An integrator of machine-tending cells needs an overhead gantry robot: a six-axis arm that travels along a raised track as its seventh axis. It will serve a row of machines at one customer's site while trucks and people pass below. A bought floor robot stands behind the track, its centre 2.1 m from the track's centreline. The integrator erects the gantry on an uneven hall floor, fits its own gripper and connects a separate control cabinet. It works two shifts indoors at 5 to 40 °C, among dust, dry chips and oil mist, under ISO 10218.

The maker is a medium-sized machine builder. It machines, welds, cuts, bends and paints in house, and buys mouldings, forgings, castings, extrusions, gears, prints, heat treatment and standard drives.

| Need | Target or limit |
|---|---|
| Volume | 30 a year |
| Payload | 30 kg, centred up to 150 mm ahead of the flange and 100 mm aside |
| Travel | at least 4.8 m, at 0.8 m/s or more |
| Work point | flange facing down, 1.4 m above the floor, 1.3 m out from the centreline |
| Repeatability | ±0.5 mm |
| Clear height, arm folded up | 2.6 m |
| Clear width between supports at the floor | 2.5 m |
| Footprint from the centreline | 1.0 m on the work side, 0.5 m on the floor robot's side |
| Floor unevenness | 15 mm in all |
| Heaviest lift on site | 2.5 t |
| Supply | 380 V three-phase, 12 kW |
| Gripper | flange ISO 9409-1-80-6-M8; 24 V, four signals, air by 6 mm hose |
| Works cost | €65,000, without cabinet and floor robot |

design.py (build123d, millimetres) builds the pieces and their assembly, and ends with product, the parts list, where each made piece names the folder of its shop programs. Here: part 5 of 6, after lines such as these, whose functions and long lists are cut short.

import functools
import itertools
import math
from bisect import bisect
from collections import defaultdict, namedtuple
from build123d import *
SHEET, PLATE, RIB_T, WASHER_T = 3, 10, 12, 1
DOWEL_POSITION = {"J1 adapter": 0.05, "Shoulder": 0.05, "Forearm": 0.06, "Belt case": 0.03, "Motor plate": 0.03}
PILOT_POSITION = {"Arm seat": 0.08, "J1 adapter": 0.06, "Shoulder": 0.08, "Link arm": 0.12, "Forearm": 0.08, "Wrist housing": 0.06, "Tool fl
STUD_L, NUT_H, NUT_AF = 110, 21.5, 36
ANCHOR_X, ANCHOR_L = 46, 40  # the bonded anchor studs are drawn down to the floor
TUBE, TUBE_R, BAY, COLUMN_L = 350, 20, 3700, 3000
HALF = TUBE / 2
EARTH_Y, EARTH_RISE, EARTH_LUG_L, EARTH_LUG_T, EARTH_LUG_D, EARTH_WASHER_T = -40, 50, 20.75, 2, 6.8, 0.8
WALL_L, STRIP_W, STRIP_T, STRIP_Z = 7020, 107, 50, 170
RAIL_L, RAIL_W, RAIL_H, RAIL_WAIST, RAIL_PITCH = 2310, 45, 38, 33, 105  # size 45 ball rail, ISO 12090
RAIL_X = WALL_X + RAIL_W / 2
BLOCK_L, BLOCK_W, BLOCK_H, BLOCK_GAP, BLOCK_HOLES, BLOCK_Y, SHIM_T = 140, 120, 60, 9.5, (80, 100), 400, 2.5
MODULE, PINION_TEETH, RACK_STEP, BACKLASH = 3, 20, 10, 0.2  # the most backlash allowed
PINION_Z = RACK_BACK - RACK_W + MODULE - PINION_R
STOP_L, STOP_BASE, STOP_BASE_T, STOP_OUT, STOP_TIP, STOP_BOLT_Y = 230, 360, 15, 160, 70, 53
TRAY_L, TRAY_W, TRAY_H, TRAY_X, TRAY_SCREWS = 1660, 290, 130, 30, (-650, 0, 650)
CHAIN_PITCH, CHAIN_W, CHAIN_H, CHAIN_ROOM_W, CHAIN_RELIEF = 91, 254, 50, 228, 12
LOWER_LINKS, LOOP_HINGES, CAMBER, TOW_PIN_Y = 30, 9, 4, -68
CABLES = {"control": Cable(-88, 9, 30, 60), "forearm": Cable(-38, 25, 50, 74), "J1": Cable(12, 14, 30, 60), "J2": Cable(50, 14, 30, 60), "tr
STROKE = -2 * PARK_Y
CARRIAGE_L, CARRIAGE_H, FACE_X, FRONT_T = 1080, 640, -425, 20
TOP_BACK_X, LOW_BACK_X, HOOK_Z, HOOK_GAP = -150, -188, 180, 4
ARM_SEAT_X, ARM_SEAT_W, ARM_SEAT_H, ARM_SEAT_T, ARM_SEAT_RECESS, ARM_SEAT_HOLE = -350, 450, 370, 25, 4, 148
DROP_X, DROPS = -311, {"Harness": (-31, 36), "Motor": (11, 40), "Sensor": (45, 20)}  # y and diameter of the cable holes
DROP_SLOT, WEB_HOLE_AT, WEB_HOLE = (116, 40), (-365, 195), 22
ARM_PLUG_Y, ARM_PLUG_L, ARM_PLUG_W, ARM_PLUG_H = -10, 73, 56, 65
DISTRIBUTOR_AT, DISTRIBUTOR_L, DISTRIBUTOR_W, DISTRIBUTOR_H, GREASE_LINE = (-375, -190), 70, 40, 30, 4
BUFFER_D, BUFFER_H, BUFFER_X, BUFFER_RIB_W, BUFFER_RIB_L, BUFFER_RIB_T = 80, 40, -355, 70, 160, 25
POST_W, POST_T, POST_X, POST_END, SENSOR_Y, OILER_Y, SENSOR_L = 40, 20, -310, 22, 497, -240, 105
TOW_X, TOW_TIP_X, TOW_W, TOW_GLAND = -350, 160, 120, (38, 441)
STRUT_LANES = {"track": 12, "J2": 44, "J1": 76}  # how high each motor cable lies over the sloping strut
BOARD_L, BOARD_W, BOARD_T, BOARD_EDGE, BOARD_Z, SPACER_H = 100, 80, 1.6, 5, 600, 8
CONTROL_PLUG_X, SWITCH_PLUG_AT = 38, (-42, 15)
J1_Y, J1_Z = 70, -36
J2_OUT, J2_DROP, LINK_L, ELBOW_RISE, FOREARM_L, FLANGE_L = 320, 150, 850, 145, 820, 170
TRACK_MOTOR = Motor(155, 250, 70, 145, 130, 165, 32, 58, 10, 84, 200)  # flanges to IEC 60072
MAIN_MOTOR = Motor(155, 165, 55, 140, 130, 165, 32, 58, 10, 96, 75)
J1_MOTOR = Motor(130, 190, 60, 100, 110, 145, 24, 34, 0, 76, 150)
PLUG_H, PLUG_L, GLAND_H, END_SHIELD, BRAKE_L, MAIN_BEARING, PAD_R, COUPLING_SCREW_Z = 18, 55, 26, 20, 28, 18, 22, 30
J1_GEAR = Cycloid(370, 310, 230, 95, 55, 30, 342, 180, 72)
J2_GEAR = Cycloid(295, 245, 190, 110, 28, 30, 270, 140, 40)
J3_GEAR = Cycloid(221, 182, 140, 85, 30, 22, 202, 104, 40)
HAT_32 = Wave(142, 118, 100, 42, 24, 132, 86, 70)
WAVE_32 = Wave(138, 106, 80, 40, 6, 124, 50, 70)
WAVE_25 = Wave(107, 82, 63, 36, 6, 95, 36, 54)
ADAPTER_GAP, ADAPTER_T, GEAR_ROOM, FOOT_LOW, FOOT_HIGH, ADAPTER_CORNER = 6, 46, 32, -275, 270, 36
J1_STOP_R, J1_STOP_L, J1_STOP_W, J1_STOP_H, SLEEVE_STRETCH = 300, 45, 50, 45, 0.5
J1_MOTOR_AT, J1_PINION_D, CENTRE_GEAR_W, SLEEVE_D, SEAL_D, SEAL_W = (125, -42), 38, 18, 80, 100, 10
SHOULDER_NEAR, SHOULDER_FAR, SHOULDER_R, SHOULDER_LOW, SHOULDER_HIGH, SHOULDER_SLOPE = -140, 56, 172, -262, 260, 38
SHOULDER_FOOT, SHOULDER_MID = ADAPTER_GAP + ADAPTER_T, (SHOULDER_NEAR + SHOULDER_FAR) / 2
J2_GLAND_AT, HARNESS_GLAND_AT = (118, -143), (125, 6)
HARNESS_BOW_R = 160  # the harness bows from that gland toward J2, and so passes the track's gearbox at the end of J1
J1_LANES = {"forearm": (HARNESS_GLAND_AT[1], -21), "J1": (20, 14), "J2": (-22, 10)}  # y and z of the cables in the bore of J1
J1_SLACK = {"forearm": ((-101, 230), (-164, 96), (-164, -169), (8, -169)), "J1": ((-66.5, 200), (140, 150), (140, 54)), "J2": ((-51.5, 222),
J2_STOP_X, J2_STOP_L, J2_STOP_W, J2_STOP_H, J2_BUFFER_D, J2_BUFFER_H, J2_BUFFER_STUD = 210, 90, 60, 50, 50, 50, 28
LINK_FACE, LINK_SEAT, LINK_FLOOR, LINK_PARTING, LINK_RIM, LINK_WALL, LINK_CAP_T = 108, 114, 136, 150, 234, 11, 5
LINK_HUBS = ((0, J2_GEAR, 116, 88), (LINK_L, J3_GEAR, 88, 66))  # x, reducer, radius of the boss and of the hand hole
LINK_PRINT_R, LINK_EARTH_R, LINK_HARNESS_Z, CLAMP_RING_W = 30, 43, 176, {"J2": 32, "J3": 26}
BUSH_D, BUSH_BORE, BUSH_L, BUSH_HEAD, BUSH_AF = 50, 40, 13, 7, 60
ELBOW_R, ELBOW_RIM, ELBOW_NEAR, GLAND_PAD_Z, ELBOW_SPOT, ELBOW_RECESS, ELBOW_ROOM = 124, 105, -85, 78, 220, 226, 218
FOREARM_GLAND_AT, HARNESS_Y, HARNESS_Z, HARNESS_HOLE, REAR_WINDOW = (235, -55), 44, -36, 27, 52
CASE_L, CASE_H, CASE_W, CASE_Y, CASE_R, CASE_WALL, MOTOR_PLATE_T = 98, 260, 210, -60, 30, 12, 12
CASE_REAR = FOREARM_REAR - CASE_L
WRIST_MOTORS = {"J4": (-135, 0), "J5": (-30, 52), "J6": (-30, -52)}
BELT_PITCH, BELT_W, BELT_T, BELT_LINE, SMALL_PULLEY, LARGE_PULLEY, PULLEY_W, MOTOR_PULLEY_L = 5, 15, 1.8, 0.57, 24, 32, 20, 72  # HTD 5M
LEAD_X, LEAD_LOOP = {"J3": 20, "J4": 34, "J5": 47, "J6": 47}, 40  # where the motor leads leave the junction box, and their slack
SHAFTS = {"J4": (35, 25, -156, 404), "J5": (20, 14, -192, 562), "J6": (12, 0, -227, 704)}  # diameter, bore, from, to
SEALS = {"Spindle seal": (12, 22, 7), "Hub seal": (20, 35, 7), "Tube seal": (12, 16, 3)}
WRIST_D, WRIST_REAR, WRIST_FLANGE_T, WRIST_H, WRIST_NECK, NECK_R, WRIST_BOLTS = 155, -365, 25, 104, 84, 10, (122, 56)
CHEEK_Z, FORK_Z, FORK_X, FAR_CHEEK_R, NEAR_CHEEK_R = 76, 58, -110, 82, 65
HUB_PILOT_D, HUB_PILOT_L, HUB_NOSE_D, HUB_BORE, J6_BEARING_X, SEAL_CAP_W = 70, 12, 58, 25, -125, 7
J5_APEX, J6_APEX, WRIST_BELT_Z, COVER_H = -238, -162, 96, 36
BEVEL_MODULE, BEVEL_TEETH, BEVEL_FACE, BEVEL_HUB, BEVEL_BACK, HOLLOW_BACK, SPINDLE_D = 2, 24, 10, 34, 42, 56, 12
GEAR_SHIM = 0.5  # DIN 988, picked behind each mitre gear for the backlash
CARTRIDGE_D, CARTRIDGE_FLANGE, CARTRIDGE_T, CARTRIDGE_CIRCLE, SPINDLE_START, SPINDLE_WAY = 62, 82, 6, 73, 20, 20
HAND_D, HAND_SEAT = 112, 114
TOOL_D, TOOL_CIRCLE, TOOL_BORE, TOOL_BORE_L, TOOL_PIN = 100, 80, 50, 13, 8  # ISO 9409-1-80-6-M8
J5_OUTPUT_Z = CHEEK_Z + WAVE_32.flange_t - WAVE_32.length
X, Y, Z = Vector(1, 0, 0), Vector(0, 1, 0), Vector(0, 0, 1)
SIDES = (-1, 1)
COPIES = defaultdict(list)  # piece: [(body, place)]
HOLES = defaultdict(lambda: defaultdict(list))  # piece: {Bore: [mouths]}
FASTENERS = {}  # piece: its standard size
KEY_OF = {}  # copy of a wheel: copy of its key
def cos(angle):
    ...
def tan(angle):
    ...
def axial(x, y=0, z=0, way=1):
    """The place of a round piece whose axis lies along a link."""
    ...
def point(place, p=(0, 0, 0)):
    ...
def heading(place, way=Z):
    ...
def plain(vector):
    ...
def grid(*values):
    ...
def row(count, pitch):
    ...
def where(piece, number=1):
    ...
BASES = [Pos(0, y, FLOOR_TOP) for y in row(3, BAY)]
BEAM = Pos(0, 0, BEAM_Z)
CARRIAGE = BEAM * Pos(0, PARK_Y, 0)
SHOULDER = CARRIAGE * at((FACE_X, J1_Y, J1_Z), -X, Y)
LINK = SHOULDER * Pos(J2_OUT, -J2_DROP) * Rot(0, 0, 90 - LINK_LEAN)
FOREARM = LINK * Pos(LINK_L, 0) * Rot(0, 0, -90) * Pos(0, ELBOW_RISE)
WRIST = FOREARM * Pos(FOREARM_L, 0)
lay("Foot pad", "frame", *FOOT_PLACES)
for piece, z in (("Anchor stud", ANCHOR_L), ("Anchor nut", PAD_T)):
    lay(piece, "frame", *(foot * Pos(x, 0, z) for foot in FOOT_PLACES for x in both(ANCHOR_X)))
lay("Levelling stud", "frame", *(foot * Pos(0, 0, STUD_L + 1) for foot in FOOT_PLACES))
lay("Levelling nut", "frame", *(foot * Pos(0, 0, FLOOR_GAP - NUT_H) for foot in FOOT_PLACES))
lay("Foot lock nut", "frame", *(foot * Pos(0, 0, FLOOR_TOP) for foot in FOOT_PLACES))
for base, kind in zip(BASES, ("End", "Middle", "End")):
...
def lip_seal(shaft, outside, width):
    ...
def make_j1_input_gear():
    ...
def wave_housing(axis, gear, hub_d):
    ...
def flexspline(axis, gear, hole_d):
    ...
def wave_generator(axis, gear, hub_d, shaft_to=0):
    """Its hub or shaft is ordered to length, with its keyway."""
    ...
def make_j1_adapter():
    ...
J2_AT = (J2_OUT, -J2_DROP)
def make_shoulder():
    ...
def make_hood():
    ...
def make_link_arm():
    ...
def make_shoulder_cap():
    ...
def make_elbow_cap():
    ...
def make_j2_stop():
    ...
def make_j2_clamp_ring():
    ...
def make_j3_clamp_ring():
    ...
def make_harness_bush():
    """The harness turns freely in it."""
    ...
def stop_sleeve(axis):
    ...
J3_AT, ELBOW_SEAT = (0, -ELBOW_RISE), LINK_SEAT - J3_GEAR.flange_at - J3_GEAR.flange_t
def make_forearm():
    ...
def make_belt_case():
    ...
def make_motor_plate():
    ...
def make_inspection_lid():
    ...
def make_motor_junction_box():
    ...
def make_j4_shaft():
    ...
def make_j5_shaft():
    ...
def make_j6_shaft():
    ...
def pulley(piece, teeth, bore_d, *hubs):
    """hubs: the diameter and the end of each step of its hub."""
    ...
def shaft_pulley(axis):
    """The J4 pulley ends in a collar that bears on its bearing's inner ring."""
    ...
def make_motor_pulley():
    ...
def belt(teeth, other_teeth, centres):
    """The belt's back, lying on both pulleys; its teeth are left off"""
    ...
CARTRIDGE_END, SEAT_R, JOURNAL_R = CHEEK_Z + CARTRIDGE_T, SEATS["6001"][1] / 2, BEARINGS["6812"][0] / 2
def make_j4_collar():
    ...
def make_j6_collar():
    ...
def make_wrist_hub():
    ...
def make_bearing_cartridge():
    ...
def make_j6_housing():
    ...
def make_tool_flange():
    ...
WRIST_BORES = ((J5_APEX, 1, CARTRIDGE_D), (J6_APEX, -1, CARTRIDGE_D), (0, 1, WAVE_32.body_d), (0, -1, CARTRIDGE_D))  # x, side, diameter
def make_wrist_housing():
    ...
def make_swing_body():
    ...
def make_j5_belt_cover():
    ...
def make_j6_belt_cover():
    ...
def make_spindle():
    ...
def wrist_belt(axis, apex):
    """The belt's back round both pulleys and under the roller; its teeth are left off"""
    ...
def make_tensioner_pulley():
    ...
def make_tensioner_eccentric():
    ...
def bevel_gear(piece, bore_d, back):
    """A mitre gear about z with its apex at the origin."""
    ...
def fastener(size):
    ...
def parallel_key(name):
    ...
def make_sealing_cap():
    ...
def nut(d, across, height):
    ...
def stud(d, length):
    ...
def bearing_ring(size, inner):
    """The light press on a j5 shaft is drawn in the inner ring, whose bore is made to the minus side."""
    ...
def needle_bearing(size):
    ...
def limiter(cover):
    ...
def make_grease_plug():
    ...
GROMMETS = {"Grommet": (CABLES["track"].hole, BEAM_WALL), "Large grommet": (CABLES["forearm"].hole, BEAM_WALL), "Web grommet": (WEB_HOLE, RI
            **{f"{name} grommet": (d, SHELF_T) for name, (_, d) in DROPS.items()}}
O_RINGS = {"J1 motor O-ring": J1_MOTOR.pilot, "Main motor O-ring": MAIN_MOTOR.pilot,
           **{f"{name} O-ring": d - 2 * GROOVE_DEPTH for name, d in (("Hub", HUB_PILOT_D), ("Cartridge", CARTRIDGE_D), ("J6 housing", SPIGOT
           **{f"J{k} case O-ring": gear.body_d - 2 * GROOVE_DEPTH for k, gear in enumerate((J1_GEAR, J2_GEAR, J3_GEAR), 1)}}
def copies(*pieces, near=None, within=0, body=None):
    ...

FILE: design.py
def joins():
    pairs = []

    def join(how, firsts, seconds):
        pairs.extend([a, b, how] for a in firsts for b in seconds)

    for base in BASES:  # MAG fillet and open corner welds
        here = functools.partial(copies, near=base, within=COLUMN_L + 1)
        tube, plates, ribs = here("End column", "Middle column"), here("Long pyramid plate", "Short pyramid plate", "Side pyramid plate"), here("Long gusset", "Short gusset", "Side gusset")
        join("weld", here("Floor plate"), tube + ribs + plates)
        join("weld", tube, ribs + plates + here("End head plate", "Middle head plate"))
        join("weld", plates[:2], plates[2:])
    middle = copies("Middle guide strip") + ["Rack seat-2"]
    join("weld", copies(MODULES[0]), copies(MODULES[1], "Middle beam seat") + ["Bulkhead-1", "Right guide strip-1", "Left guide strip-2", "Rack seat-1", *middle])
    join("weld", copies(MODULES[1]), ["Bulkhead-2", "Left guide strip-1", "Right guide strip-2", "Rack seat-3", *middle])
    for number in (1, 2):
        join("weld", [f"Stop base-{number}"], copies("Stop rib", "Stop web", near=where("Stop base", number), within=STOP_L))
    for web, ribs in enumerate(((1, 2), (2, 3), (4, 5), (5, 6)), 1):
        join("weld", [f"Stop web-{web}"], [f"Stop rib-{rib}" for rib in ribs])
    join("weld", copies("Front plate"), copies(*SHELVES, "Seat web", "Buffer rib", "J1 stop"))
    join("weld", copies("Seat bar", "Seat web"), copies(*SHELVES))
    pairs += [[*pair, "weld"] for pair in zip(copies("Seat bar"), copies("Seat web"))]
    join("weld", copies("Upper shelf"), [f"Carriage rib-{number}" for number in (1, 2, 5, 6)])
    join("weld", copies("Lower shelf"), ["Carriage rib-3", "Carriage rib-4"])
    join("weld", copies("Tow box foot", "Tow box roof"), copies("Tow box side", "Tow box strut", "Tow box wall"))
    for axis in ("J1", "J2", "J3"):
        join("press", copies(f"{axis} lip seal", f"{axis} main bearing"), copies(f"{axis} reducer case"))
    for body, place in SPINDLES.items():
        join("press", copies("Bearing 6001 inner ring", body=body), copies("Spindle", body=body))
    for number in range(1, 7):
        join("press", [f"Bearing 6001 outer ring-{number}"], [f"Bearing cartridge-{(number + 1) // 2}"])
    for size, number, shaft, housing in (("6001", 7, "J6 wave generator-1", "J6 housing-1"), ("6901", 1, "J6 shaft-1", "Wrist housing-1"),
                                         ("6004", 1, "J5 shaft-1", "Wrist hub-1"), ("6907", 1, "J4 shaft-1", "Belt case-1"), ("6812", 1, "Bearing cartridge-3", "Swing body-1")):
        pairs += [[f"Bearing {size} inner ring-{number}", shaft, "press"], [f"Bearing {size} outer ring-{number}", housing, "press"]]
    for piece, housings in (("Needle bearing HK1210", copies("J5 shaft", "J5 shaft", "Motor plate")), ("Spindle seal", copies("Bearing cartridge", "J6 housing")),
                            ("Base dowel", copies("Seat bar")), ("Rack dowel", sorted(4 * copies("Rack seat")))):
        pairs += [[*pair, "press"] for pair in zip(copies(piece), housings)]
    # The dowels are m6 in H7, drawn at their nominal size
    for piece, housing in (("Needle bearing HK2012", "J4 shaft"), ("J1 input gear", "J1 rotor"), ("Sleeve seal", "J1 adapter"), ("Hub seal", "Wrist hub"), ("Tube seal", "J5 shaft"),
                           ("Sealing cap", "Wrist housing"), ("Shoulder dowel", "Shoulder"), ("Belt case dowel", "Forearm"), ("J4 dowel", "Forearm"), ("J4 diamond pin", "Forearm"),
                           ("Motor plate dowel", "Belt case"), ("Wrist diamond pin", "Wrist hub"), ("J2 stop dowel", "Link arm"), ("J1 stop pin", "J1 adapter"), ("J3 stop pin", "Forearm"),
                           ("J1 stop pin", "J1 stop sleeve"), ("J3 stop pin", "J3 stop sleeve"), ("Shoulder diamond pin", "Shoulder"), ("Belt case diamond pin", "Forearm")):
        join("press", copies(piece), copies(housing))
    for piece, seat in (("Circlip 12", "J6 shaft"), ("Circlip 20", "J5 shaft"), ("Circlip 42", "Wrist hub"), ("Grommet", MODULES[0]), ("Large grommet", MODULES[0])):
        join("snap", copies(piece), copies(seat))
    pairs += [[*pair, "snap"] for pair in zip(copies("Web grommet"), copies("Seat web"))]
    join("snap", copies(*(f"{name} grommet" for name in DROPS)), copies("Upper shelf"))
    return pairs


# The bores that set the arm's axes: a point on the axis, and the diameter
PILOTS = {"Arm seat": [((0, 0, ARM_SEAT_T - 2), J1_GEAR.output_d)],
          "J1 adapter": [((0, 0, 8), J1_GEAR.body_d), ((*J1_MOTOR_AT, ADAPTER_T - 8), J1_MOTOR.pilot)],
          "Shoulder": [((*J2_AT, SHOULDER_FAR - 8), J2_GEAR.body_d), ((*J2_AT, SHOULDER_NEAR + 8), MAIN_MOTOR.pilot)],
          "Link arm": [((x, 0, LINK_SEAT - 2), gear.output_d) for x, gear, _, _ in LINK_HUBS],
          "Forearm": [((*J3_AT, ELBOW_SEAT - 8), J3_GEAR.body_d), ((*J3_AT, ELBOW_NEAR + 8), MAIN_MOTOR.pilot)],
          "Wrist housing": [((x, 0, side * (CHEEK_Z - 4)), d) for x, side, d in WRIST_BORES] + [((WRIST_REAR + 4, 0, 0), HUB_PILOT_D)],
          "Tool flange": [((0, 0, TOOL_L - 4), TOOL_BORE), ((TOOL_CIRCLE / 2, 0, TOOL_L - 4), TOOL_PIN)]}


def tolerances():
    """Pilots and each pair of dowel holes are held to a close position; the dowels of rack and base flange are reamed at assembly."""
    features = defaultdict(list)
    for piece, zone in DOWEL_POSITION.items():
        features[piece] += [{"at": plain(Vector(mouth) + Vector(hole.along) * 2), "d": hole.d, "size": "H7", "position": zone}
                            for hole, mouths in HOLES[piece].items() if hole.reamed and len(mouths) == 2 for mouth in mouths]
    for piece, bores in PILOTS.items():
        features[piece] += [{"at": spot, "d": d, "size": "H7", "position": PILOT_POSITION[piece]} for spot, d in bores]
    features["Tool flange"].append({"at": (0, TOOL_D / 2, TOOL_L - 4), "size": "h8"})
    return {piece: {"general": "ISO 2768-mK", "features": listed} for piece, listed in features.items()} | {"together": [["Rack", "Rack seat"], ["Arm seat", "Seat bar"]]}


LINKS = [body for body, _ in COPIES["Chain link"]]
CHAIN_PINS = [place * axial(0) for _, place in COPIES["Chain link"] + COPIES["Moving chain bracket"]]
CHAIN_RANGE = (-10, 35)  # the links' back stops, which carry the upper run, and the brackets' tie combs, which relieve the cables, are left off
# The ranges are the controller's, as are the safety-rated zones that keep the arm off carriage, beam and columns and out of an open passage; J1, J2 and J3 meet a cushioned stop 1 to 3 degrees past each end
# axis: fixed body, moving body, place, range from the pose drawn, rated and peak torque, speed
AXES = {
    "J1": ("carriage", "shoulder", SHOULDER * axial(0), (-170, 170), 2520, 6300, 128),
    "J2": ("shoulder", "link arm", LINK, (-208, 22), 2660, 7400, 120),
    "J3": ("link arm", "forearm", ELBOW, (-55, 195), 1225, 3060, 166),
    "J4": ("forearm", "wrist", FOREARM * axial(J4_OUTPUT_X), (-350, 350), 118, 304, 260),
    "J5": ("wrist", "swing", WRIST, (-125, 125), 118, 304, 245),
    "J6": ("swing", "flange", WRIST * axial(FLANGE_L - TOOL_L), (-360, 360), 39, 98, 322),
}


def hinge(name, on, place, moves=None, **words):
    return {"name": name, "type": "hinge", "on": on, "moves": moves or name, "at": plain(point(place)), "axis": plain(heading(place)), **words}


def chain_angles(rolled):
    """The bend at each link's own hinge; the pin at the foot of the loop closes the chain."""
    return [bend for pin, bend in enumerate(chain_bends(rolled)) if pin != LOWER_LINKS]


def chain_hinges():
    """The lower run hangs on the beam, the loop on the carriage."""
    run = ["frame", *LINKS, "carriage"]
    for number, bend in enumerate(chain_angles(0), 1):
        on, place = (run[number - 1], CHAIN_PINS[number - 1]) if number <= LOWER_LINKS else (run[number + 1], CHAIN_PINS[number] * Rot(180, 0, 0))
        yield hinge(run[number], on, place, range=[0 if on == "frame" else CHAIN_RANGE[0] - bend, CHAIN_RANGE[1] - bend], limp=True)


def joints():
    return [
        {"name": "track", "type": "slide", "on": "frame", "moves": "carriage", "at": plain(point(CARRIAGE, (RAIL_X, 0, STRIP_Z + RAIL_H / 2))), "axis": [0, 1, 0], "range": [0, STROKE]},
        *(hinge(axis, on, place, moves, range=span) for axis, (on, moves, place, span, *_) in AXES.items()),
        *(hinge(f"{axis} rotor", body, place) for axis, (_, body, place, _) in MOTORS.items()),
        hinge("pinion", "carriage", where("Pinion")),
        hinge("felt pinion", "carriage", OILER),
        hinge("J1 centre gear", "shoulder", where("J1 centre gear")),
        hinge("J4 shaft", "forearm", where("J4 shaft pulley")),
        hinge("J5 shaft", "wrist", where("J5 shaft pulley")),
        hinge("J6 shaft", "wrist", where("J6 shaft pulley")),
        hinge("J5 spindle", "wrist", SPINDLES["J5 spindle"]),
        hinge("J6 spindle", "wrist", SPINDLES["J6 spindle"]),
        hinge("J6 idler", "swing", SPINDLES["J6 idler"]),
        hinge("J5 input", "wrist", where("J5 wave generator")),
        hinge("J6 input", "swing", WRIST * axial(BEVEL_BACK)),
        *(hinge(body, "wrist", place) for body, place in COPIES["Tensioner pulley"]),
        *chain_hinges(),
    ]


def couples():
    couple = lambda follows, drive, first, second, **words: {"follows": follows, "drive": drive, "between": [first, second], **words}
    degrees_a_mm = 360 / (PINION_TEETH * RACK_STEP)
    return [
        couple("pinion", "track", "Pinion-1", "Rack-1", ratio=degrees_a_mm),
        couple("felt pinion", "track", "Felt pinion-1", "Rack-1", ratio=degrees_a_mm),
        couple("track rotor", "pinion", "Gearbox input shaft-1", "Gearbox output shaft-1", ratio=10, unit=True),
        couple("J1 centre gear", "J1", "J1 centre gear-1", "J1 reducer carrier-1", ratio=35, unit=True),
        couple("J1 rotor", "J1 centre gear", "J1 input gear-1", "J1 centre gear-1", ratio=-6, unit=True),
        couple("J2 rotor", "J2", "J2 input gear-1", "J2 reducer carrier-1", ratio=185, unit=True),
        couple("J3 rotor", "J3", "J3 input gear-1", "J3 reducer carrier-1", ratio=-121, unit=True),
        couple("J4 shaft", "J4", "J4 wave generator-1", "J4 flexspline-1", ratio=-80, unit=True),
        couple("J4 rotor", "J4 shaft", "Motor pulley-1", "J4 shaft pulley-1", belt="Long motor belt-1"),
        couple("J5 input", "J5", "J5 wave generator-1", "J5 flexspline-1", ratio=-80, unit=True),
        couple("J5 spindle", "J5 input", "Wrist pulley-1", "Wrist pulley-4", belt="J5 belt-1"),
        couple("J5 tensioner", "J5 input", "Tensioner pulley-1", "Wrist pulley-4", belt="J5 belt-1", crossed=True),
        couple("J5 shaft", "J5 spindle", "Hollow bevel gear-1", "Bevel gear-1", ratio=1),
        couple("J5 rotor", "J5 shaft", "Motor pulley-2", "J5 shaft pulley-1", belt="Short motor belt-1"),
        couple("J6 input", "J6", "J6 wave generator-1", "J6 flexspline-1", ratio=-50, unit=True),
        couple("J6 idler", "J6 input", "Bevel gear-3", "Bevel gear-5", ratio=-1),
        couple("J6 spindle", "J6 idler", "Wrist pulley-2", "Wrist pulley-3", belt="J6 belt-1"),
        couple("J6 tensioner", "J6 idler", "Tensioner pulley-2", "Wrist pulley-3", belt="J6 belt-1", crossed=True),
        couple("J6 shaft", "J6 spindle", "Bevel gear-4", "Bevel gear-2", ratio=1),
        couple("J6 rotor", "J6 shaft", "Motor pulley-3", "J6 shaft pulley-1", belt="Short motor belt-2"),
    ]


def drives():
    motor = lambda axis: copies(f"{MOTORS[axis][0]} stator", f"{MOTORS[axis][0]} rotor", near=MOTORS[axis][2])
    coupled = {"J5": {"with": "J4"}, "J6": {"with": "J5"}}  # the J6 motor turns with J4 as well
    return [{"joint": "track", "by": motor("track"), "rated": 2700, "peak": 8000, "speed": 1000, "brake": True},
            *({"joint": axis, "by": motor(axis), "rated": rated, "peak": peak, "speed": speed, "brake": True, **coupled.get(axis, {})} for axis, (*_, rated, peak, speed) in AXES.items())]


def show():
    rolling = [{"move": {"track": 2 * CHAIN_PITCH * rolled, **{link: now - drawn for link, now, drawn in zip(LINKS[:-2], chain_angles(rolled), chain_angles(0))}}, "seconds": 0.19, "steady": True}
               for rolled in range(1, 16)]
    return [{"move": {"J2": -95, "J3": 15, "J5": -10}, "seconds": 1.3}, {"move": {"J2": -55, "J3": 20, "J5": -40, "J6": 120}, "seconds": 0.7}, *rolling,
            {"move": {"J1": 40, "J2": -85, "J3": 35, "J4": 90, "J5": 60, "J6": -120}, "seconds": 1.3}, {"move": {"J1": -25, "J4": -60, "J5": 45, "J6": 60}, "seconds": 1}]

# ---------------------------------------------------------------- cables


def run(body, place, corners, radius, ends=(True, True)):
    """The points of a cable that follows straight lines and rounds their corners."""
    corners = [point(place, corner) for corner in corners]
    ways = [(b - a).normalized() for a, b in zip(corners, corners[1:])]
    points = [(corners[0], ways[0])] * ends[0]
    for corner, coming, going in zip(corners[1:], ways, ways[1:]):
        half = coming.get_angle(going) / 2
        points += [(corner - coming * radius * tan(half), coming), (corner + (going - coming).normalized() * radius * (1 / cos(half) - 1), (coming + going).normalized()),
                   (corner + going * radius * tan(half), going)]
    return [[body, plain(p), plain(way)] for p, way in points + [(corners[-1], ways[-1])] * ends[1]]


def bend_r(d):
    return 3.15 * d


def cable(d, *runs, finish="#303030 plastic"):
    return {"d": d, "finish": finish, "through": [p for part in runs for p in part]}


def trunk(name, low, *onward):
    """From the base connector through the beam's roof and the chain, down to that height in the tow box, and on."""
    lane, d, _, turn_y = CABLES[name]
    x, chain_z, top, rise_y, tow_y = TRAY_X + lane, HALF + SHEET + CHAIN_H / 2, TOW_TOP + CHAIN_H / 2, ANCHOR_Y + turn_y, TOW_PIN_Y + turn_y
    riser = [(HALF, OUTLET_Y, lane), (x, rise_y, lane), (x, rise_y, chain_z), (x, ANCHOR_Y, chain_z)]
    chain = [[body, plain(point(place, (-lane, CHAIN_PITCH / 2, -(bend > 2 * CAMBER)))), plain(heading(place, Y))] for (body, place), bend in zip(COPIES["Chain link"], chain_bends(0))]
    return run("frame", BEAM, riser, bend_r(d), (True, False)) + chain + run("carriage", CARRIAGE, [(x, TOW_PIN_Y, top), (x, tow_y, top), (x, tow_y, low), *onward], bend_r(d), (False, True))


def down_the_strut(name, y, *onward):
    """A motor cable follows the strut down to the height of the track motor's gland."""
    rise, foot = TOW_STRUT.Z / TOW_STRUT.X, TOW_LOW + PLATE + PLATE * TOW_STRUT.length / TOW_STRUT.X + STRUT_LANES[name]
    return trunk(name, foot + (TRAY_X + CABLES[name].lane - TOP_BACK_X) * rise, (TOP_BACK_X + (TOW_GLAND[1] - foot) / rise, y, TOW_GLAND[1]), *onward)


def drop(name, z):
    return (DROP_X, J1_Y + J1_SLACK[name][0][0], z)


def to_shoulder(name):
    """From the arm connector round a slack loop, which takes up the twist of J1, into that reducer's bore."""
    up, across = J1_LANES[name]
    loop = [(DROP_X, J1_Y + y, J1_Z + z) for y, z in (*J1_SLACK[name], (across, up))]
    return run("carriage", CARRIAGE, [drop(name, TOW_LOW + PLATE), *loop, (FACE_X, *loop[-1][1:])], bend_r(CABLES[name].d), (True, False))


def to_plug(axis, body, place, corners, d, lead):
    tail = place.inverse() * PLUGS[axis]
    return run(body, place, [*corners, point(tail, (PLUG_L + lead, 0, PLUG_H)), point(tail, (PLUG_L, 0, PLUG_H))], bend_r(d))


def motor_cables():
    d, thick, plug_top, sleeve_end = CABLES["track"].d, CABLES["forearm"].d, TOW_LOW + PLATE + ARM_PLUG_H, SHOULDER_FOOT - PLATE
    wide, loop_z = bend_r(thick), LINK_HARNESS_Z + 2 * bend_r(thick) + 1
    outlet = lambda x, z: (CASE_REAR - MOTOR_PLATE_T - x, HARNESS_Y, z)
    end, out = JUNCTION_L / 2, WRIST_MOTORS["J5"][1] + PLUG_L + LEAD_LOOP
    bow = [(0, *J1_LANES["forearm"]), (HARNESS_GLAND_AT[0], *J1_LANES["forearm"]), (*HARNESS_GLAND_AT, loop_z), (*J2_AT, loop_z), (*J2_AT, LINK_RIM)]
    return [
        cable(d, down_the_strut("track", TOW_GLAND[0], (TOW_X, *TOW_GLAND)), to_plug("track", "carriage", CARRIAGE, [(TOW_X - GLAND_H, *TOW_GLAND), (TOW_X - 80, *TOW_GLAND)], d, 47)),
        *(cable(d, down_the_strut(axis, drop(axis, 0)[1], drop(axis, TOW_GLAND[1]), drop(axis, plug_top))) for axis in ("J1", "J2")),
        cable(thick, trunk("forearm", BOARD_Z - 15, drop("forearm", BOARD_Z - 130), drop("forearm", plug_top))),
        cable(d, to_shoulder("J1"), to_plug("J1", "shoulder", SHOULDER, [(sleeve_end, *J1_LANES["J1"]), (SHOULDER_FOOT + 22, *J1_LANES["J1"])], d, 23)),
        cable(d, to_shoulder("J2"), to_plug("J2", "shoulder", SHOULDER, [(sleeve_end, *J1_LANES["J2"]), (J2_GLAND_AT[0], *J1_LANES["J2"]), (*J2_GLAND_AT, -50),
                                                                        (*J2_GLAND_AT, SHOULDER_NEAR - MAIN_MOTOR.socket)], d, 30)),
        # It is gripped only on shoulder and forearm, so that the 1.9 m between them share the twist of J2 and J3
        cable(thick, to_shoulder("forearm"),
              *(run("shoulder", SHOULDER, bow[k:k + 3], radius, (False, False)) for k, radius in enumerate((wide, HARNESS_BOW_R, wide))),
              run("link arm", LINK, [(0, 0, loop_z), (0, 0, LINK_HARNESS_Z), (LINK_L, 0, LINK_HARNESS_Z), (LINK_L, 0, loop_z)], wide, (False, False)),
              run("forearm", FOREARM, [(*J3_AT, LINK_RIM), (*J3_AT, loop_z), (*FOREARM_GLAND_AT, loop_z), (*FOREARM_GLAND_AT, HARNESS_Z),
                                       (80, HARNESS_Y, HARNESS_Z), (-20, HARNESS_Y, 0), outlet(0, 0)], wide, (False, True))),
        cable(12, to_plug("J3", "forearm", FOREARM, [outlet(LEAD_X["J3"], z) for z in (-end, ELBOW_NEAR - MAIN_MOTOR.socket)], 12, 185)),
        cable(10, to_plug("J4", "forearm", FOREARM, [*(outlet(LEAD_X["J4"], z) for z in (-end, -end - LEAD_LOOP)), (outlet(LEAD_X["J4"], 0)[0], -95, -end - LEAD_LOOP)], 10, 51)),
        *(cable(10, to_plug(axis, "forearm", FOREARM, [outlet(LEAD_X[axis], side * z) for z in (end, out)], 10, LEAD_LOOP)) for axis, side in (("J5", 1), ("J6", -1))),
    ]


def limit_cables():
    board_x, tail, (web_x, web_z), hole_y = TOW_X + PLATE + SPACER_H + 6, SENSOR_X - SENSOR_L, WEB_HOLE_AT, DROPS["Sensor"][0]
    plug_z, z, wall_y = BOARD_Z + CONTROL_PLUG_X, web_z + GREASE_LINE, TOW_INNER / 2 - 6
    yield cable(CABLES["control"].d, trunk("control", plug_z, (board_x, 0, plug_z)))
    for side in SIDES:
        x, y, plug_y = DROP_X + 4 * side, side * SENSOR_Y, side * SWITCH_PLUG_AT[1]
        yield cable(5, run("carriage", CARRIAGE, [(tail, y, PINION_Z), (web_x, y, PINION_Z), (web_x, y, z), (web_x, hole_y + side * 50, z), (x, hole_y, z), (x, hole_y, TOW_LOW + 2 * PLATE),
                                                  (x, wall_y, TOW_GLAND[1] + 20), (board_x, plug_y, BOARD_Z - 80), (board_x, plug_y, BOARD_Z + SWITCH_PLUG_AT[0])], bend_r(5)))


def grease_lines():
    """From the distributor to the side ports of the four guide blocks and to the felt pinion's axle."""
    (start_x, low), (web_x, web_z), step = DISTRIBUTOR_AT, WEB_HOLE_AT, GREASE_LINE + 0.2
    high, port_x, port_y = web_z - GREASE_LINE, RAIL_X - RAIL_W + 2, BLOCK_L / 2 - GREASE_LINE
    near = ((port_x, port_y - BLOCK_Y, low), (port_x, port_y - BLOCK_Y, high), (POST_X - POST_T / 2 - 12, OILER_Y, PINION_Z))
    far = ((port_x, port_y + BLOCK_Y, high), (port_x, port_y + BLOCK_Y, low))
    for lane, port in zip(row(5, step), near + far):
        x, onward = start_x + lane, web_x + lane + step
        way = [(x, port[1], low), (x, *port[1:])] if port in far else [(x, BLOCK_Y, low), (onward, BLOCK_Y, high), (onward, port[1], high), (onward, *port[1:])]
        yield cable(GREASE_LINE, run("carriage", CARRIAGE, [(x, CARRIAGE_L / 2, low), *dict.fromkeys(way), port], bend_r(GREASE_LINE)), finish="white plastic")


def earth_leads():
    tails = [[point(place, (EARTH_LUG_L + lead, 0, EARTH_LUG_D / 2 + lift)) for lead, lift in ((0, 0), (EARTH_RISE - EARTH_LUG_L, 3))] for _, place in EARTH_POINTS]
    straps = [head + beam[::-1] for head, beam in zip(tails[::2], tails[1::2])]
    breakout = [(EARTH_LUG_L, 0, EARTH_LUG_D / 2), (LINK_EARTH_R, 0, EARTH_LUG_D / 2), (LINK_EARTH_R, 0, 66)]
    return [cable(6, way, finish="green plastic") for way in (*(run("frame", Location(), corners, bend_r(6)) for corners in (*straps, tails[-1])), run("link arm", LINK * LINK_EARTH, breakout, bend_r(6)))]


# ---------------------------------------------------------------- order of assembly


def put(names, way=Z, travel=400):
    return {"put": [names] if isinstance(names, str) else names, "from": plain(way), "travel": travel}


def each(names, way=Z, travel=400):
    return [put(name, way, travel) for name in names]


def axis_of(name):
    piece, _, number = name.rpartition("-")
    return heading(where(piece, int(number)))


def driven(*pieces, **which):
    """Screws, pins and fittings, each along its own axis."""
    ways = defaultdict(list)
    for name in copies(*pieces, **which):
        ways[plain(axis_of(name))].append(name)
    return [put(names, way, 150) for way, names in ways.items()]


def group(name, steps, way=Z, travel=400):
    return [{"group": name, "steps": steps}, put(f"@{name}", way, travel)]


def motor_steps(axis, *fittings):
    kind, _, place, _ = MOTORS[axis]
    here = functools.partial(copies, near=place, within=30)
    parts = [put(here(*(f"{kind} {part}" for part in ("motor", "stator", "rotor", "brake", "encoder"))))]
    if fittings:
        parts += [put(here(fittings[0], f"{kind} motor O-ring"), heading(place)), *driven(*fittings[1:], body=f"{axis} rotor")]
    on_flange = functools.partial(copies, near=place * Pos(0, 0, -MOTOR_FLANGE), within=MOTOR_KINDS[kind].circle / 2 + 1)
    fasteners = [put(names, -heading(place)) for names in (on_flange(f"{kind} motor washer"), on_flange(f"{kind} motor screw")) if names]
    return [*group(f"{axis} motor", parts, -heading(place)), *fasteners, *driven("Motor plug", near=PLUGS[axis])]


def reducer(axis):
    return copies(*(f"{axis} {part}" for part in ("reducer case", "reducer carrier", "main bearing", "lip seal", "centre gear", "reducer housing", "flexspline", "wave generator")))

def sealed_reducer(axis, way):
    return [*group(f"{axis} reducer", [put(reducer(axis)), *driven(f"{axis} case O-ring")], way), *driven(f"{axis} case screw")]


def keyed_on(wheel, way):
    """A key is laid in its keyway, and its wheel slid over it."""
    return [{"put": [KEY_OF[wheel]], "path": [plain(axis_of(KEY_OF[wheel]) * 4), plain(way * 200)]}, put(wheel, way)]


def rings(size, number=1):
    return [f"Bearing {size} {which} ring-{number}" for which in ("inner", "outer")]


def earthing(body):
    return [step for piece in ("Earth lug", "Earth lock washer", "Earth screw") for step in driven(piece, body=body)]


def frame_steps():
    steps = [put(copies("Foot pad")), *driven("Anchor stud"), *driven("Anchor nut"), *driven("Levelling stud"), *driven("Levelling nut")]
    for number, base in enumerate(BASES, 1):
        here = functools.partial(copies, near=base, within=COLUMN_L + 1)
        plates = [put(name, way) for name, way in zip(here("Long pyramid plate", "Short pyramid plate", "Side pyramid plate"), (-X, X, -Y, Y))]
        steps += group(f"column {number}", [*each(here("Floor plate", "End column", "Middle column", "Long gusset", "Short gusset", "Side gusset"), Z, COLUMN_L), *plates,
                                            put(here("End head plate", "Middle head plate"))])
    steps += driven("Foot lock nut")
    steps += group("beam", [put("Near beam module-1"), put("Middle beam seat-1", Y), put("Far beam module-1", Y), put("Bulkhead-1", -Y), put("Bulkhead-2", Y), *each(copies(*STRIPS, "Rack seat"), -X),
                            *driven("Grommet", "Large grommet")])
    steps += [put(copies("End beam seat")), *driven("End head bolt", "Middle head bolt"), *driven("End cap", "Base connector", "Hand hole cover"),
              *driven("End cap screw", "Connector screw", "Hand hole screw"), *earthing("frame")]
    return steps + [*each(copies("Rail", "Rail clamp"), -X), *driven("Rail clamp screw"), *driven("Rail screw"),
                    *each(copies("Rack"), -Z, 100), *driven("Rack screw"), *driven("Rack dowel"), put(copies("Limit cam"), -X), *driven("Cam screw")]


def carriage_steps():
    carriage = [put("Front plate-1"), *each(copies(*SHELVES, "Seat web", "Carriage rib", "Seat bar", "Buffer rib"), X), put("J1 stop-1", -X), put(copies("Post"), X),
                *driven("Post screw", "Web grommet", *(f"{name} grommet" for name in DROPS)), put("Cable guard-1", X), *driven("Guard screw"),
                put(copies("Limit switch"), X), *driven("Switch nut"), put(copies("Felt pinion axle", "Felt pinion"), X),
                put(copies("Block shim"), X), put(copies("Guide block"), X), *driven("Block screw"),
                put("Carriage end plate-1", -Y), put("Carriage end plate-2", Y), *driven("End plate screw", "Buffer", "Grease distributor"), *driven("Distributor screw"), *driven("Lubricator"),
                put("Mesh adjuster-1", -X), *driven("Adjuster screw")]
    steps = group("carriage", carriage, -Y, 2000)
    steps += [{"group": "track drive", "steps": [put(copies("Gearbox", "Gearbox lantern", "Gearbox output shaft", "Gearbox input shaft")),
                                                 *each(copies("Drive plate", "Pinion", "Pinion washer", "Pinion screw, thread lock"), X)]},
              {"put": ["@track drive"], "path": [[0, 0, -8], [-400, 0, 0]]}, *driven("Gearbox bolt", "Draw screw"), *motor_steps("track"), *driven("Coupling screw", body="track rotor")]
    steps += [*each(copies(*APRONS)[::-1], -Y, WALL_L + BAY), *driven("Apron screw"), *driven("Wall end plate"), *driven("Wall end screw")]
    for number in (1, 2):
        plates = [put(copies(piece, near=where("Stop base", number), within=STOP_L), -X) for piece in ("Stop rib", "Stop web")]
        steps += group(f"end stop {number}", [put(f"Stop base-{number}"), *plates], -X)
    steps += [*driven("Stop bolt"), put(copies("Stop cover"), -X), *driven("Stop cover screw"), put("Top cover-1"), put("Bottom cover-1", -Z), *driven("Cover screw")]
    steps += [*each(copies("Tray", "Feed tray")), *driven("Tray screw")]
    steps += group("tow box", [*each(copies("Tow box foot", "Tow box side", "Tow box strut", "Tow box roof")), put("Tow box wall-1", -Y)])
    return steps + [*driven("Tow box screw"), put("Arm connector-1", Y), *driven("Arm connector screw"),
                    put(copies("Board spacer"), Y), {"put": ["Limit board-1"], "path": [[3, 0, 0], [0, 400, 0]]}, *driven("Board screw"),
                    put(copies("Fixed chain bracket", "Moving chain bracket")), *driven("Fixed bracket screw", "Moving bracket screw"),
                    *({"put": [link], "in_place": "opened"} for link in copies("Chain link"))]  # the chain comes snapped together and is laid in whole


def arm_steps():
    """The cables are drawn in before the covers close, and their crimped contacts pushed into the plugs afterwards; they have no step here"""
    shoulder = [put("J1 adapter-1"), put("Sleeve seal-1", X), *driven("J1 stop pin"), *driven("J1 stop sleeve"), *motor_steps("J1", "J1 input gear"),
                *group("shoulder casting", [put("Shoulder-1"), *driven("Shoulder dowel", "Shoulder diamond pin")], -X, 600), *driven("Shoulder bolt"), *sealed_reducer("J1", X), put("Arm seat-1", X), *driven("J1 output screw")]
    steps = [*group("shoulder", shoulder, -X), *driven("Base bolt"), *driven("Base dowel"),
             *({"put": [cover], "path": [[0, across * J1_STOP_W * 0.6, 0], [0, 0, up * 400]]} for cover, (across, up) in zip(copies("Front cover"), grid(SIDES, SIDES))), *driven("Front cover screw")]
    steps += [*sealed_reducer("J2", Y), *motor_steps("J2", "J2 input gear", "Coupling screw"), *driven("Hood"), *driven("Hood sleeve"), *driven("Hood screw")]
    steps += group("link arm", [put("Link arm-1"), *driven("J2 stop dowel"), put("J2 stop-1", -Y), *driven("J2 stop screw", "J2 buffer"), *earthing("link arm")], Y)
    steps += [*driven("J2 clamp ring"), *driven("J2 output screw")]
    steps += group("forearm", [put("Forearm-1"), *driven("Belt case dowel", "Belt case diamond pin", "J4 dowel", "J4 diamond pin", "J3 stop pin"), *driven("J3 stop sleeve"), *sealed_reducer("J3", Y)], -Y)
    return steps + [*driven("J3 clamp ring"), *driven("J3 output screw"), *motor_steps("J3", "J3 input gear", "Coupling screw"),
                    *driven("Grease plug", body="shoulder"), *driven("Grease plug", body="forearm")]


def wrist_steps(ahead):
    steps = group("J4 unit", [put("J4 shaft-1"), put("Needle bearing HK2012-1", -ahead), keyed_on("J4 wave generator-1", ahead)[0], put(reducer("J4"), ahead), *driven("J4 hub screw")], ahead, 700)
    steps += [put("J4 collar-1", ahead), *driven("J4 collar screw"), *group("wrist hub", each(copies("Wrist hub", "Hub seal", "Hub O-ring", "Wrist diamond pin"), ahead), ahead), *driven("J4 output screw")]
    steps += group("J5 shaft", [put("J5 shaft-1"), put("Needle bearing HK1210-1", -ahead), *each(["Tube seal-1", "Needle bearing HK1210-2", "Circlip 20-1", rings("6004"), "Circlip 20-2"], ahead)], ahead, 900)
    steps += [*each(copies("Circlip 42", "Hollow gear shim"), ahead), *keyed_on("Hollow bevel gear-1", ahead), *driven("Hollow gear screw")]
    steps += group("J6 shaft", [*each(["J6 shaft-1", "Circlip 12-3", "Gear shim-4"], ahead), *keyed_on("Bevel gear-4", ahead), *driven("Gear screw", body="J6 shaft"), put("Circlip 12-1", ahead)], ahead, 1000)
    steps += [put("Wrist housing-1", ahead), *driven("Wrist bolt"), *each([rings("6901"), "Circlip 12-2", "Sealing cap-1"], ahead)]
    steps += [*group("swing body", [put("Swing body-1"), put(rings("6812"), -Y)], ahead), put(reducer("J5"), Y), *driven("J5 housing screw", "J5 output screw")]
    steps += group("hand", [*each(["J6 housing-1", "J6 housing O-ring-1", "Spindle seal-4", rings("6001", 7)], -ahead), put(reducer("J6"), ahead), put("J6 collar-1", ahead), *driven("J6 collar screw"),
                            put("Gear shim-5", -ahead), *keyed_on("Bevel gear-5", -ahead), *driven("Gear screw", body="J6 input")], ahead)
    steps += [*driven("J6 housing screw"), put("Tool flange-1", ahead), *driven("J6 output screw")]
    for number, (body, place) in enumerate(SPINDLES.items(), 1):
        out = heading(place)
        steps += group(body, [*each([f"{piece}-{number}" for piece in ("Bearing cartridge", "Cartridge O-ring", "Spindle seal")], -out), put(rings("6001", 2 * number - 1), -out),
                              put(rings("6001", 2 * number), out), put(f"Spindle-{number}", out), put(f"Gear shim-{number}", -out),
                              *keyed_on(f"Bevel gear-{number}", -out), *keyed_on(f"Wrist pulley-{number}", out), *driven("Gear screw", "Wrist pulley screw", body=body)], out)
    return steps + [*driven("Cartridge screw"), *keyed_on("Wrist pulley-4", Y), *driven("Wrist pulley screw", body="J5 input"), *driven("Grease plug", body="wrist"), *driven("Grease plug", body="swing"),
                    *(put([f"Tensioner {part}-{number}" for part in ("eccentric", "pulley")], way) for number, way in ((1, Y), (2, -Y))),
                    {"put": copies("J5 belt", "J6 belt"), "in_place": "wound"},  # an endless belt goes on together with its flanged pulleys
                    *driven("Tensioner screw"), *driven(*COVER_SCREWS), *driven("Belt cover sleeve"), *driven("Belt cover screw")]


def belt_case_steps(ahead):
    """Each motor belt is led onto its pulley and its tension felt through the windows."""
    steps = [*group("belt case", [put("Belt case-1"), put(rings("6907"), ahead), *driven("Motor plate dowel")], -ahead), *driven("Belt case screw")]
    for axis in WRIST_MOTORS:
        steps += [*keyed_on(f"{axis} shaft pulley-1", -ahead), *driven(f"{axis} pulley screw")]
    steps += [{"put": copies("Short motor belt", "Long motor belt"), "in_place": "wound"},  # endless, and slipped over the shaft pulleys
              *group("motor plate", [put("Motor plate-1"), put("Needle bearing HK1210-3", ahead)], -ahead), *driven("Motor plate screw"), put("Motor junction box-1", -ahead), *driven("Junction box screw")]
    for axis in WRIST_MOTORS:
        steps += motor_steps(axis, "Motor pulley", "Motor pulley screw")
    return steps + [*driven("Inspection lid"), *driven("Inspection lid screw")]


def order():
    ahead = heading(FOREARM, X)
    steps = [*frame_steps(), *carriage_steps(), *arm_steps(), *wrist_steps(ahead), *belt_case_steps(ahead)]
    for number, cap in enumerate(("Shoulder cap", "Elbow cap"), 1):
        steps += group(cap.lower(), [put(f"{cap}-1"), put(f"Harness bush-{number}", Y), put(f"Bush nut-{number}", -Y)], Y)
    steps += [*driven("Link cap screw", "Harness gland", "Motor cable gland"), put("Tow box lid-1", Y, 100), *driven("Tow lid screw")]
    return steps + [put(copies(*(piece for piece in COPIES if piece.startswith("Floor robot"))), X, 1500)]


def placed(piece, shape):
    return [place * shape for _, place in COPIES[piece]]


def screws(piece):
    return placed(piece, fastener(FASTENERS[piece]))


if __name__ == "__main__":
    assembly = Compound(children=[
        *placed("Foot pad", make_foot_pad()),  # Foot pad
        *placed("Anchor stud", stud(16, ANCHOR_L)),  # Anchor stud
        *placed("Anchor nut", nut(16, 24, 14.8)),  # Anchor nut
        *placed("Levelling stud", stud(24, STUD_L)),  # Levelling stud
        *placed("Levelling nut", nut(24, NUT_AF, NUT_H)),  # Levelling nut
        *placed("Foot lock nut", nut(24, NUT_AF, NUT_H)),  # Foot lock nut
        *placed("Floor plate", make_floor_plate()),  # Floor plate
        *placed("End column", make_end_column()),  # End column
        *placed("End head plate", make_end_head_plate()),  # End head plate
        *placed("Long pyramid plate", make_long_pyramid_plate()),  # Long pyramid plate
        *placed("Short pyramid plate", make_short_pyramid_plate()),  # Short pyramid plate
        *placed("Side pyramid plate", make_side_pyramid_plate()),  # Side pyramid plate
        *placed("Long gusset", make_long_gusset()),  # Long gusset
        *placed("Short gusset", make_short_gusset()),  # Short gusset
        *placed("Side gusset", make_side_gusset()),  # Side gusset
        *placed("Middle column", make_middle_column()),  # Middle column
        *placed("Middle head plate", make_middle_head_plate()),  # Middle head plate
        *placed("Base connector", make_base_connector()),  # Base connector
        *placed("Hand hole cover", make_hand_hole_cover()),  # Hand hole cover
        *placed("Near beam module", make_near_beam_module()),  # Near beam module
        *placed("End cap", make_end_cap()),  # End cap
        *placed("Bulkhead", make_bulkhead()),  # Bulkhead
        *placed("End beam seat", make_end_beam_seat()),  # End beam seat
        *placed("Far beam module", make_far_beam_module()),  # Far beam module
        *placed("Middle beam seat", make_middle_beam_seat()),  # Middle beam seat
        *placed("Right guide strip", make_right_guide_strip()),  # Right guide strip
        *placed("Middle guide strip", make_middle_guide_strip()),  # Middle guide strip
        *placed("Left guide strip", make_left_guide_strip()),  # Left guide strip
        *placed("Rail", make_rail()),  # Rail
        *placed("Rail clamp", make_rail_clamp()),  # Rail clamp
        *placed("Rack seat", make_rack_seat()),  # Rack seat
        *placed("Rack", make_rack()),  # Rack
        *placed("Upper apron", make_upper_apron()),  # Upper apron
        *placed("Lower apron", make_lower_apron()),  # Lower apron
        *placed("Wall end plate", make_wall_end_plate()),  # Wall end plate
        *placed("Stop base", make_stop_base()),  # Stop base
        *placed("Stop rib", make_stop_rib()),  # Stop rib
        *placed("Stop web", make_stop_web()),  # Stop web
        *placed("Stop cover", make_stop_cover()),  # Stop cover
        *placed("Limit cam", make_limit_cam()),  # Limit cam
        *placed("Fixed chain bracket", make_fixed_chain_bracket()),  # Fixed chain bracket
        *placed("Chain link", make_chain_link()),  # Chain link
        *placed("Moving chain bracket", make_moving_chain_bracket()),  # Moving chain bracket
        *placed("Tray", make_tray()),  # Tray
        *placed("Feed tray", make_feed_tray()),  # Feed tray
        *placed("Grommet", grommet(*GROMMETS["Grommet"])),  # Grommet
        *placed("Large grommet", grommet(*GROMMETS["Large grommet"])),  # Large grommet
        *placed("Web grommet", grommet(*GROMMETS["Web grommet"])),  # Web grommet
        *placed("Motor grommet", grommet(*GROMMETS["Motor grommet"])),  # Motor grommet
        *placed("Harness grommet", grommet(*GROMMETS["Harness grommet"])),  # Harness grommet
        *placed("Sensor grommet", grommet(*GROMMETS["Sensor grommet"])),  # Sensor grommet
        *placed("Earth lug", make_earth_lug()),  # Earth lug
        *placed("Earth lock washer", ring(8.4, 15, EARTH_WASHER_T)),  # Earth lock washer
        *placed("Front plate", make_front_plate()),  # Front plate
        *placed("Arm seat", make_arm_seat()),  # Arm seat
        *placed("Seat bar", make_seat_bar()),  # Seat bar
        *placed("Front cover", make_front_cover()),  # Front cover
        *placed("Cable guard", make_cable_guard()),  # Cable guard
        *placed("J1 stop", make_j1_stop()),  # J1 stop
        *placed("Upper shelf", make_upper_shelf()),  # Upper shelf
        *placed("Guide block", make_guide_block()),  # Guide block
        *placed("Block shim", make_block_shim()),  # Block shim
        *placed("Carriage rib", make_carriage_rib()),  # Carriage rib

        *placed("Top cover", make_top_cover()),  # Top cover
        *placed("Seat web", make_seat_web()),  # Seat web
        *placed("Carriage end plate", make_carriage_end_plate()),  # Carriage end plate
        *placed("Buffer rib", make_buffer_rib()),  # Buffer rib
        *placed("Buffer", studded_buffer(BUFFER_D, BUFFER_H, 12, PLATE + BUFFER_RIB_T)),  # Buffer
        *placed("Lower shelf", make_lower_shelf()),  # Lower shelf
        *placed("Bottom cover", make_bottom_cover()),  # Bottom cover
        *placed("Post", make_post()),  # Post
        *placed("Limit switch", make_limit_switch()),  # Limit switch
        *placed("Switch nut", nut(18, 24, 4)),  # Switch nut
        *placed("Felt pinion", make_felt_pinion()),  # Felt pinion
        *placed("Felt pinion axle", make_felt_pinion_axle()),  # Felt pinion axle
        *placed("Lubricator", make_lubricator()),  # Lubricator
        *placed("Grease distributor", make_grease_distributor()),  # Grease distributor
        *placed("Drive plate", make_drive_plate()),  # Drive plate
        *placed("Gearbox", make_gearbox()),  # Gearbox
        *placed("Gearbox output shaft", make_gearbox_output_shaft()),  # Gearbox output shaft
        *placed("Pinion", make_pinion()),  # Pinion
        *placed("Pinion washer", ring(13, 42, 4)),  # Pinion washer
        *placed("Gearbox lantern", make_gearbox_lantern()),  # Gearbox lantern
        *placed("Gearbox input shaft", input_shaft("Gearbox input shaft", TRACK_MOTOR, 18, 149.9)),  # Gearbox input shaft
        *placed("Mesh adjuster", make_mesh_adjuster()),  # Mesh adjuster
        *placed("Tow box foot", make_tow_box_foot()),  # Tow box foot
        *placed("Tow box roof", make_tow_box_roof()),  # Tow box roof
        *placed("Tow box side", make_tow_box_side()),  # Tow box side
        *placed("Tow box strut", make_tow_box_strut()),  # Tow box strut
        *placed("Tow box wall", make_tow_box_wall()),  # Tow box wall
        *placed("Tow box lid", make_tow_box_lid()),  # Tow box lid
        *placed("Arm connector", make_arm_connector()),  # Arm connector
        *placed("Limit board", make_limit_board()),  # Limit board
        *placed("Board spacer", ring(3.2, 6, SPACER_H)),  # Board spacer
        *placed("J1 adapter", make_j1_adapter()),  # J1 adapter
        *placed("Sleeve seal", lip_seal(SLEEVE_D, SEAL_D, SEAL_W)),  # Sleeve seal
        *placed("Shoulder", make_shoulder()),  # Shoulder
        *placed("Hood", make_hood()),  # Hood
        *placed("Hood sleeve", limiter("Hood")),  # Hood sleeve
        *placed("J2 buffer", studded_buffer(J2_BUFFER_D, J2_BUFFER_H, 10, J2_BUFFER_STUD)),  # J2 buffer
        *placed("J1 stop sleeve", stop_sleeve("J1")),  # J1 stop sleeve
        *placed("J3 stop sleeve", stop_sleeve("J3")),  # J3 stop sleeve
        *placed("Link arm", make_link_arm()),  # Link arm
        *placed("J2 stop", make_j2_stop()),  # J2 stop
        *placed("J2 clamp ring", make_j2_clamp_ring()),  # J2 clamp ring
        *placed("J3 clamp ring", make_j3_clamp_ring()),  # J3 clamp ring
        *placed("Forearm", make_forearm()),  # Forearm
        *placed("J1 reducer case", cycloid_case("J1", J1_GEAR)),  # J1 reducer case
        *placed("J1 reducer carrier", cycloid_carrier("J1", J1_GEAR)),  # J1 reducer carrier
        *placed("J1 lip seal", lip_seal(J1_GEAR.output_d, 2 * race_r(J1_GEAR), 8)),  # J1 lip seal
        *placed("J1 main bearing", main_bearing(J1_GEAR)),  # J1 main bearing
        *placed("J2 reducer case", cycloid_case("J2", J2_GEAR)),  # J2 reducer case
        *placed("J2 reducer carrier", cycloid_carrier("J2", J2_GEAR)),  # J2 reducer carrier
        *placed("J2 lip seal", lip_seal(J2_GEAR.output_d, 2 * race_r(J2_GEAR), 8)),  # J2 lip seal
        *placed("J2 main bearing", main_bearing(J2_GEAR)),  # J2 main bearing
        *placed("J3 reducer case", cycloid_case("J3", J3_GEAR)),  # J3 reducer case
        *placed("J3 reducer carrier", cycloid_carrier("J3", J3_GEAR)),  # J3 reducer carrier
        *placed("J3 lip seal", lip_seal(J3_GEAR.output_d, 2 * race_r(J3_GEAR), 8)),  # J3 lip seal
        *placed("J3 main bearing", main_bearing(J3_GEAR)),  # J3 main bearing
        *placed("J1 centre gear", ring(SLEEVE_D + 0.06, 2 * math.hypot(*J1_MOTOR_AT) - J1_PINION_D - 0.4, CENTRE_GEAR_W)),  # J1 centre gear
        *placed("J1 input gear", make_j1_input_gear()),  # J1 input gear
        *placed("J2 input gear", input_shaft("J2 input gear", MAIN_MOTOR, J2_GEAR.bore - 1, 184)),  # J2 input gear
        *placed("J3 input gear", input_shaft("J3 input gear", MAIN_MOTOR, J3_GEAR.bore - 1, 154)),  # J3 input gear
        *placed("J1 case O-ring", o_ring(O_RINGS["J1 case O-ring"])),  # J1 case O-ring
        *placed("J2 case O-ring", o_ring(O_RINGS["J2 case O-ring"])),  # J2 case O-ring
        *placed("J3 case O-ring", o_ring(O_RINGS["J3 case O-ring"])),  # J3 case O-ring
        *placed("J1 motor O-ring", o_ring(O_RINGS["J1 motor O-ring"])),  # J1 motor O-ring
        *placed("Main motor O-ring", o_ring(O_RINGS["Main motor O-ring"])),  # Main motor O-ring
        *placed("Hub O-ring", o_ring(O_RINGS["Hub O-ring"])),  # Hub O-ring
        *placed("Cartridge O-ring", o_ring(O_RINGS["Cartridge O-ring"])),  # Cartridge O-ring
        *placed("J6 housing O-ring", o_ring(O_RINGS["J6 housing O-ring"])),  # J6 housing O-ring
        *placed("Spindle seal", lip_seal(*SEALS["Spindle seal"])),  # Spindle seal
        *placed("Hub seal", lip_seal(*SEALS["Hub seal"])),  # Hub seal
        *placed("Tube seal", lip_seal(*SEALS["Tube seal"])),  # Tube seal
        *placed("Sealing cap", make_sealing_cap()),  # Sealing cap
        *placed("Grease plug", make_grease_plug()),  # Grease plug
        *placed("Shoulder cap", make_shoulder_cap()),  # Shoulder cap
        *placed("Elbow cap", make_elbow_cap()),  # Elbow cap
        *placed("Harness bush", make_harness_bush()),  # Harness bush
        *placed("Bush nut", nut(BUSH_D, BUSH_AF, BUSH_HEAD)),  # Bush nut
        *placed("Belt case", make_belt_case()),  # Belt case
        *placed("Motor plate", make_motor_plate()),  # Motor plate
        *placed("Inspection lid", make_inspection_lid()),  # Inspection lid
        *placed("Motor junction box", make_motor_junction_box()),  # Motor junction box
        *placed("J4 shaft", make_j4_shaft()),  # J4 shaft
        *placed("J4 shaft pulley", shaft_pulley("J4")),  # J4 shaft pulley
        *placed("Motor pulley", make_motor_pulley()),  # Motor pulley
        *placed("Long motor belt", belt(LARGE_PULLEY, SMALL_PULLEY, math.hypot(*WRIST_MOTORS["J4"]))),  # Long motor belt
        *placed("J5 shaft", make_j5_shaft()),  # J5 shaft
        *placed("J5 shaft pulley", shaft_pulley("J5")),  # J5 shaft pulley
        *placed("Short motor belt", belt(LARGE_PULLEY, SMALL_PULLEY, math.hypot(*WRIST_MOTORS["J5"]))),  # Short motor belt
        *placed("J6 shaft", make_j6_shaft()),  # J6 shaft
        *placed("J6 shaft pulley", shaft_pulley("J6")),  # J6 shaft pulley
        *placed("Bearing 6907 inner ring", bearing_ring("6907", True)),  # Bearing 6907 inner ring
        *placed("Bearing 6907 outer ring", bearing_ring("6907", False)),  # Bearing 6907 outer ring
        *placed("Bearing 6901 inner ring", bearing_ring("6901", True)),  # Bearing 6901 inner ring
        *placed("Bearing 6901 outer ring", bearing_ring("6901", False)),  # Bearing 6901 outer ring
        *placed("Needle bearing HK2012", needle_bearing("HK2012")),  # Needle bearing HK2012
        *placed("Needle bearing HK1210", needle_bearing("HK1210")),  # Needle bearing HK1210
        *placed("J4 reducer housing", wave_housing("J4", HAT_32, 50)),  # J4 reducer housing
        *placed("J4 flexspline", flexspline("J4", HAT_32, 28)),  # J4 flexspline
        *placed("J4 wave generator", wave_generator("J4", HAT_32, 50)),  # J4 wave generator
        *placed("J5 reducer housing", wave_housing("J5", WAVE_32, 18)),  # J5 reducer housing
        *placed("J5 flexspline", flexspline("J5", WAVE_32, 8)),  # J5 flexspline
        *placed("J5 wave generator", wave_generator("J5", WAVE_32, 18, WRIST_BELT_Z + PULLEY_W / 2 - J5_OUTPUT_Z)),  # J5 wave generator
        *placed("J6 reducer housing", wave_housing("J6", WAVE_25, 18)),  # J6 reducer housing
        *placed("J6 flexspline", flexspline("J6", WAVE_25, 8)),  # J6 flexspline
        *placed("J6 wave generator", wave_generator("J6", WAVE_25, 18, HAND_SEAT + WAVE_25.length - SPINDLE_START)),  # J6 wave generator
        *placed("J4 collar", make_j4_collar()),  # J4 collar
        *placed("Wrist hub", make_wrist_hub()),  # Wrist hub
        *placed("Wrist housing", make_wrist_housing()),  # Wrist housing
        *placed("Swing body", make_swing_body()),  # Swing body
        *placed("J6 housing", make_j6_housing()),  # J6 housing
        *placed("J6 collar", make_j6_collar()),  # J6 collar
        *placed("Tool flange", make_tool_flange()),  # Tool flange
        *placed("J5 belt cover", make_j5_belt_cover()),  # J5 belt cover
        *placed("J6 belt cover", make_j6_belt_cover()),  # J6 belt cover
        *placed("Belt cover sleeve", limiter("Belt cover")),  # Belt cover sleeve
        *placed("J5 belt", wrist_belt("J5", J5_APEX)),  # J5 belt
        *placed("J6 belt", wrist_belt("J6", J6_APEX)),  # J6 belt
        *placed("Tensioner eccentric", make_tensioner_eccentric()),  # Tensioner eccentric
        *placed("Tensioner pulley", make_tensioner_pulley()),  # Tensioner pulley
        *placed("Bearing cartridge", make_bearing_cartridge()),  # Bearing cartridge
        *placed("Spindle", make_spindle()),  # Spindle
        *placed("Bevel gear", bevel_gear("Bevel gear", SPINDLE_D, BEVEL_BACK)),  # Bevel gear
        *placed("Wrist pulley", pulley("Wrist pulley", SMALL_PULLEY, SPINDLE_D, (17, CARTRIDGE_END - WRIST_BELT_Z))),  # Wrist pulley
        *placed("Bearing 6001 inner ring", bearing_ring("6001", True)),  # Bearing 6001 inner ring
        *placed("Bearing 6001 outer ring", bearing_ring("6001", False)),  # Bearing 6001 outer ring
        *placed("Hollow bevel gear", bevel_gear("Hollow bevel gear", SHAFTS["J5"][0], HOLLOW_BACK)),  # Hollow bevel gear
        *placed("Gear shim", ring(12.1, 18, GEAR_SHIM)),  # Gear shim
        *placed("Hollow gear shim", ring(20.1, 28, GEAR_SHIM)),  # Hollow gear shim
        *placed("Spindle key", parallel_key("Spindle key")),  # Spindle key
